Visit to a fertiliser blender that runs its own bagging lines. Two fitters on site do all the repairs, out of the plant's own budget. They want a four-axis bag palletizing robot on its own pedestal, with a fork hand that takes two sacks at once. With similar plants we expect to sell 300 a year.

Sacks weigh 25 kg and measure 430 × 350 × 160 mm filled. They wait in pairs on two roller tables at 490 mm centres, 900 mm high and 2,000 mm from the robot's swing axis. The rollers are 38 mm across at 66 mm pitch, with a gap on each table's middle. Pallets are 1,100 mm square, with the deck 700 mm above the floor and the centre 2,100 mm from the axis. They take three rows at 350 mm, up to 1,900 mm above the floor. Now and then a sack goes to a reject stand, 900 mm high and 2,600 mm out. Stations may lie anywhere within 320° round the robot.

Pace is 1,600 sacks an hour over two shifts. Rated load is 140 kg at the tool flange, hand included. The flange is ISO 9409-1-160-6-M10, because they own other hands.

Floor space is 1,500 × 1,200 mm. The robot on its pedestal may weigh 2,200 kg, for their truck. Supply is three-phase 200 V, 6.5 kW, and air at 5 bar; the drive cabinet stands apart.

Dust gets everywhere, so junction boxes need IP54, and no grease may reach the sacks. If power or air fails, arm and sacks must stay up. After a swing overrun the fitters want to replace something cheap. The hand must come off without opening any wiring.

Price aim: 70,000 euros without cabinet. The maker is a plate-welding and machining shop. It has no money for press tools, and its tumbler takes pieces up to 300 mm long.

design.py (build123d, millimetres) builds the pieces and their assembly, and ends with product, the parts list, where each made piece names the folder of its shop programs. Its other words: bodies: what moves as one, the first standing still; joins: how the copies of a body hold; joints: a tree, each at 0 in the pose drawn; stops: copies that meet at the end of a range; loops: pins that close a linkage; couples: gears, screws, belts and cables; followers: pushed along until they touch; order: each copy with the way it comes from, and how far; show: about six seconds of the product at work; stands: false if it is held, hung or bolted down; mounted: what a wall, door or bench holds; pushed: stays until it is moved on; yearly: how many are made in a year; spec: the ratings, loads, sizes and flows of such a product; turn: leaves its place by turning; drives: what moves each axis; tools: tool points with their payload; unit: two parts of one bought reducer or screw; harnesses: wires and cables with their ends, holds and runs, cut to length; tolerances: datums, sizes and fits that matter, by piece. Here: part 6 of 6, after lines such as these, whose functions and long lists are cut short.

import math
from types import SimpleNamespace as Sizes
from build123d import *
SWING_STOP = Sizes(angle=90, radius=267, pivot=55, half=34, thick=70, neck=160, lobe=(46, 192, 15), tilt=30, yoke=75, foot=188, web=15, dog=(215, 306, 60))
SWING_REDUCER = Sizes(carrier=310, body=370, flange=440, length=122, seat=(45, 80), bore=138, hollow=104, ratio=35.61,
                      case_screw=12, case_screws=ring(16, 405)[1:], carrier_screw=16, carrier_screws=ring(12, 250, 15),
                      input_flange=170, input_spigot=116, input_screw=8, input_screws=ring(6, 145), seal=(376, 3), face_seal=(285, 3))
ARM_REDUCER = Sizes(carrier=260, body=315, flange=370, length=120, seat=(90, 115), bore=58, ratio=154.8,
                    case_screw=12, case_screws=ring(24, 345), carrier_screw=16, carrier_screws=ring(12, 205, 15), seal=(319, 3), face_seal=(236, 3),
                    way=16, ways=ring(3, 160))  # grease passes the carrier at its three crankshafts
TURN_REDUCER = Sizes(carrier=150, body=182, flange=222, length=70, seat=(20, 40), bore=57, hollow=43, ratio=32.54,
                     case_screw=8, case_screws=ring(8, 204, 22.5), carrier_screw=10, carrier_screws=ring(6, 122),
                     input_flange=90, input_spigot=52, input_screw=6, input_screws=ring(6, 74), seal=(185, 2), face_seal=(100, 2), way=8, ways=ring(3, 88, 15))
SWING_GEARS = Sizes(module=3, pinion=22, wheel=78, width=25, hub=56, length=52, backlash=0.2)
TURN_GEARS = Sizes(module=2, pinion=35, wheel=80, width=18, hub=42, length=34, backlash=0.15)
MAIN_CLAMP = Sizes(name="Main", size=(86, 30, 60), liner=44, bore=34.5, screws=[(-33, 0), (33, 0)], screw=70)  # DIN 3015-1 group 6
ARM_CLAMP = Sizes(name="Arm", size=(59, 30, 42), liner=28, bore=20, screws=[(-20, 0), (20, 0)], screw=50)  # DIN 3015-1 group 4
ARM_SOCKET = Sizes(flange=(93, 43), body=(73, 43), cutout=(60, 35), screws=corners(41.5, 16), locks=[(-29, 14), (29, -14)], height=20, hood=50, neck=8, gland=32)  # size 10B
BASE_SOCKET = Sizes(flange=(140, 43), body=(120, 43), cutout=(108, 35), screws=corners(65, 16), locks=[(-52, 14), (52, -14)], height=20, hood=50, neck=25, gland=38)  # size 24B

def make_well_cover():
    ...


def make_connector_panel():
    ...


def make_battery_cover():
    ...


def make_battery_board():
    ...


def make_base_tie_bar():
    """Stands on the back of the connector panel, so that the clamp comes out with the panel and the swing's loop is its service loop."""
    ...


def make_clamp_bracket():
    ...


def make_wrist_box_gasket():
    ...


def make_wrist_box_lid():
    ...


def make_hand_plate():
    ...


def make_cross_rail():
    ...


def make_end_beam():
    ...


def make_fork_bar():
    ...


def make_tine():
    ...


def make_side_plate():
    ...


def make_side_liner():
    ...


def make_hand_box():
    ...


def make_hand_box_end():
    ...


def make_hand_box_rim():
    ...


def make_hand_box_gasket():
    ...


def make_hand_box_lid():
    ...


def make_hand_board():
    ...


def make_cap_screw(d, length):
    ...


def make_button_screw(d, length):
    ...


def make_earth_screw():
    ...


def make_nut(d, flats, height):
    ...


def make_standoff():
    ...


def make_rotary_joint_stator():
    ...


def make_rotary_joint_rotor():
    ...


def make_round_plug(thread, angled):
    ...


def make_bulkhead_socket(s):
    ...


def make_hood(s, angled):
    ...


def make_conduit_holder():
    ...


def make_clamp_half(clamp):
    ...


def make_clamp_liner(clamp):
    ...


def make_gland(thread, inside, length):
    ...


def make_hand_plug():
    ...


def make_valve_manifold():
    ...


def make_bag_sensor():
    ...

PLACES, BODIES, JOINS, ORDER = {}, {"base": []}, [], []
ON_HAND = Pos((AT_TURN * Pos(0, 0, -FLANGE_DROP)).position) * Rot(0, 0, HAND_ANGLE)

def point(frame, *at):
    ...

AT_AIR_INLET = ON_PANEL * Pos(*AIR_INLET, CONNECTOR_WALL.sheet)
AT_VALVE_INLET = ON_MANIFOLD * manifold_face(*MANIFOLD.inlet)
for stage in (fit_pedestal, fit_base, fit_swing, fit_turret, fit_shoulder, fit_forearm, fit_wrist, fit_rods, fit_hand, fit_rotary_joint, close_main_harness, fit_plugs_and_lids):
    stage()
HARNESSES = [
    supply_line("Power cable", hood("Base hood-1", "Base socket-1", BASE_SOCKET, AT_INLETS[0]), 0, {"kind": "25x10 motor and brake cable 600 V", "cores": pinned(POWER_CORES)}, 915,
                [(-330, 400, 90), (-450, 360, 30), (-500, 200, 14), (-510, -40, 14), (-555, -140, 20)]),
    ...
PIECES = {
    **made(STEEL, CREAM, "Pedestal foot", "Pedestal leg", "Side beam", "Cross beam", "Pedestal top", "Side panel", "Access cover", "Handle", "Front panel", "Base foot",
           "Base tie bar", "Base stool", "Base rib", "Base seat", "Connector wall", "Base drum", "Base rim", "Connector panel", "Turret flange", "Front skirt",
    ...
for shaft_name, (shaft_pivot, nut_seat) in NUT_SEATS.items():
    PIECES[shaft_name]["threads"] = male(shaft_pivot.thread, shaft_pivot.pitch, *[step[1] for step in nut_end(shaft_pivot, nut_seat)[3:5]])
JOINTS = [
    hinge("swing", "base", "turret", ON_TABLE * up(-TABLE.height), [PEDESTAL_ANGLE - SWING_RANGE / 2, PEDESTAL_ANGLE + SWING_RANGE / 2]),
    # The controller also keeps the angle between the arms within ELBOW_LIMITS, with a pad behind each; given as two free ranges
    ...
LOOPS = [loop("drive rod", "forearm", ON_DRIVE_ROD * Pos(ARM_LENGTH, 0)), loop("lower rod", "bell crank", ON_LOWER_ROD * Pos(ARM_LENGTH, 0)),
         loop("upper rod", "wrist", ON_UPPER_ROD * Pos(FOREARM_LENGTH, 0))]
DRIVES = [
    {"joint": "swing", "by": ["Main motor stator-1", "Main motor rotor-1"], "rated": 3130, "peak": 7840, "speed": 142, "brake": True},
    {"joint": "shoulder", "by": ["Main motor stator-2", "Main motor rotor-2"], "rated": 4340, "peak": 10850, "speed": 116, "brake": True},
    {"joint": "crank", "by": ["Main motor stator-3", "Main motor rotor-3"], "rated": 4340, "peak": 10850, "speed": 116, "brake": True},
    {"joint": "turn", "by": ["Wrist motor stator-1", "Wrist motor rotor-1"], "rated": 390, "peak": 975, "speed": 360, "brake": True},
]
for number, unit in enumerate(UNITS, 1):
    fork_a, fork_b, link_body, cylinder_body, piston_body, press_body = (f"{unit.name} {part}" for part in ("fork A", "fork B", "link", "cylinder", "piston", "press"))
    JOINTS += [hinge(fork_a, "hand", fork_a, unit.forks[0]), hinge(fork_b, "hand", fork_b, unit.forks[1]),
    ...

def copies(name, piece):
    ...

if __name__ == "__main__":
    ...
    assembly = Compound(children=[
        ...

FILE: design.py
        *copies("Bag sensor", make_bag_sensor()),  # Bag sensor
        *copies("Panel nut M18", make_nut(18, 24, 4)),  # Panel nut M18
        *copies("Cross rail", make_cross_rail()),  # Cross rail
        *copies("Hand plate", make_hand_plate()),  # Hand plate
        *copies("Valve manifold", make_valve_manifold()),  # Valve manifold
        *copies("Hand box", make_hand_box()),  # Hand box
        *copies("Hand box end", make_hand_box_end()),  # Hand box end
        *copies("Hand box rim", make_hand_box_rim()),  # Hand box rim
        *copies("Standoff", make_standoff()),  # Standoff
        *copies("Hand board", make_hand_board()),  # Hand board
        *copies("Cap screw M3x6", make_cap_screw(3, 6)),  # Cap screw M3x6
        *copies("Cap screw M10x70", make_cap_screw(10, 70)),  # Cap screw M10x70
        *copies("End beam", make_end_beam()),  # End beam
        *copies("Fork bar", make_fork_bar()),  # Fork bar
        *copies("Side plate", make_side_plate()),  # Side plate
        *copies("Side liner", make_side_liner()),  # Side liner
        *copies("Cap screw M6x45", make_cap_screw(6, 45)),  # Cap screw M6x45
        *copies("Tine", make_tine()),  # Tine
        *copies("Rotary joint stator", make_rotary_joint_stator()),  # Rotary joint stator
        *copies("Rotary joint rotor", make_rotary_joint_rotor()),  # Rotary joint rotor
        *copies("Cap screw M4x16", make_cap_screw(4, 16)),  # Cap screw M4x16
        *copies("Clamp bracket", make_clamp_bracket()),  # Clamp bracket
        *copies("Main clamp half", make_clamp_half(MAIN_CLAMP)),  # Main clamp half
        *copies("Main clamp liner", make_clamp_liner(MAIN_CLAMP)),  # Main clamp liner
        *copies("Cap screw M6x70", make_cap_screw(6, 70)),  # Cap screw M6x70
        *copies("Cap screw M8x16", make_cap_screw(8, 16)),  # Cap screw M8x16
        *copies("Arm clamp half", make_clamp_half(ARM_CLAMP)),  # Arm clamp half
        *copies("Arm clamp liner", make_clamp_liner(ARM_CLAMP)),  # Arm clamp liner
        *copies("Cap screw M6x50", make_cap_screw(6, 50)),  # Cap screw M6x50
        *copies("Connector panel", make_connector_panel()),  # Connector panel
        *copies("Base tie bar", make_base_tie_bar()),  # Base tie bar
        *copies("Base socket", make_bulkhead_socket(BASE_SOCKET)),  # Base socket
        *copies("Air union", make_gland(16, 6, 16)),  # Air union
        *copies("Panel nut M16", make_nut(16, 19, 2.5)),  # Panel nut M16
        *copies("Earth screw", make_earth_screw()),  # Earth screw
        *copies("Well cover", make_well_cover()),  # Well cover
        *copies("Angled plug M40", make_round_plug(40, True)),  # Angled plug M40
        *copies("Angled plug M17", make_round_plug(17, True)),  # Angled plug M17
        *copies("Straight plug M40", make_round_plug(40, False)),  # Straight plug M40
        *copies("Straight plug M17", make_round_plug(17, False)),  # Straight plug M17
        *copies("Angled plug M23", make_round_plug(23, True)),  # Angled plug M23
        *copies("Conduit holder", make_conduit_holder()),  # Conduit holder
        *copies("Cap screw M6x14", make_cap_screw(6, 14)),  # Cap screw M6x14
        *copies("Base hood", make_hood(BASE_SOCKET, False)),  # Base hood
        *copies("Cap screw M4x60", make_cap_screw(4, 60)),  # Cap screw M4x60
        *copies("Arm hood", make_hood(ARM_SOCKET, True)),  # Arm hood
        *copies("Battery cover", make_battery_cover()),  # Battery cover
        *copies("Battery board", make_battery_board()),  # Battery board
        *copies("Button screw M4x6", make_button_screw(4, 6)),  # Button screw M4x6
        *copies("Wrist box gasket", make_wrist_box_gasket()),  # Wrist box gasket
        *copies("Wrist box lid", make_wrist_box_lid()),  # Wrist box lid
        *copies("Button screw M4x10", make_button_screw(4, 10)),  # Button screw M4x10
        *copies("Hand box gasket", make_hand_box_gasket()),  # Hand box gasket
        *copies("Hand box lid", make_hand_box_lid()),  # Hand box lid
        *copies("Hand plug", make_hand_plug()),  # Hand plug
    ])

product = {
    "name": "Four-axis bag palletizing robot with twin fork hand",
    "yearly": 300,
    "pieces": PIECES,
    "bodies": BODIES,
    "joins": JOINS,  # welds are MAG fillets; the compound that locks every screw, and seals those through the carriers, is no join here
    "joints": JOINTS,
    "loops": LOOPS,
    "couples": [
        {"follows": "swing input", "drive": "swing", "ratio": -SWING_REDUCER.ratio, "between": ["Swing reducer input-1", "Swing reducer carrier-1"], "unit": True},
        {"follows": "swing rotor", "drive": "swing input", "ratio": -SWING_GEARS.wheel / SWING_GEARS.pinion, "between": ["Swing pinion-1", "Swing gear-1"]},
        {"follows": "shoulder rotor", "drive": "shoulder", "ratio": ARM_REDUCER.ratio, "between": ["Arm reducer input-1", "Arm reducer carrier-1"], "unit": True},
        {"follows": "crank rotor", "drive": "crank", "ratio": -ARM_REDUCER.ratio, "between": ["Arm reducer input-2", "Arm reducer carrier-2"], "unit": True},
        {"follows": "turn input", "drive": "turn", "ratio": TURN_REDUCER.ratio, "between": ["Turn reducer input-1", "Turn reducer carrier-1"], "unit": True},
        {"follows": "turn rotor", "drive": "turn input", "ratio": -TURN_GEARS.wheel / TURN_GEARS.pinion, "between": ["Turn pinion-1", "Turn gear-1"]},
    ],
    "followers": [{"joint": "stop lever", "between": ["Stop lever-1", "Swing table-1"], "pushed": True}],
    "stops": [{"joint": "stop lever", "at": 2 * SWING_STOP.tilt * k, "between": ["Stop lever-1", f"Crush tube-{k + 1}"]} for k in (0, 1)],
    "drives": DRIVES,
    "tools": [{"on": "Tool flange-1", "at": point(ON_HAND, 0, 0), "payload_kg": 140}],
    # The wrist's lever is screwed to its housing in a jig, and their three dowel holes are drilled and reamed through both; the two stay a pair
    "tolerances": {"together": [["Wrist housing", "Wrist lever"]]},
    "harnesses": HARNESSES,
    "order": ORDER,
    "stands": False,
    "mounted": [f"Pedestal foot-{k}" for k in (1, 2, 3, 4)],  # by M20 floor anchors, which belong to the site
    "show": [
        {"move": {"shoulder": -12, "crank": -6}, "seconds": 0.7},
        {"move": {"inner forks": 100, "inner press": -100}, "seconds": 0.5},
        {"move": {"shoulder": 20, "crank": 28, "swing": 40, "turn": -40}, "seconds": 1},
        {"move": {"shoulder": -22, "crank": -4, "swing": 95, "turn": -90}, "seconds": 1},
        {"move": {"inner forks": 0, "outer forks": -100, "inner press": 0, "outer press": 100}, "seconds": 0.5},
        {"move": {"shoulder": 20, "crank": 28, "swing": 45, "turn": -45}, "seconds": 1},
        {"move": {"shoulder": 0, "crank": 0, "swing": 0, "turn": 0}, "seconds": 1},
        {"move": {"outer forks": 0, "outer press": 0}, "seconds": 0.5},
    ],
    "spec": {"grams": 1790000, "volts": 200, "watts": 6500, "mates": [["Tool flange-1", "PCD 160"]],
             "flows": [{"of": "air", "bar": 5, "in": point(AT_AIR_INLET, 0, 0, 15), "out": point(AT_VALVE_INLET, 0, 0), "bore": 4}]},
}
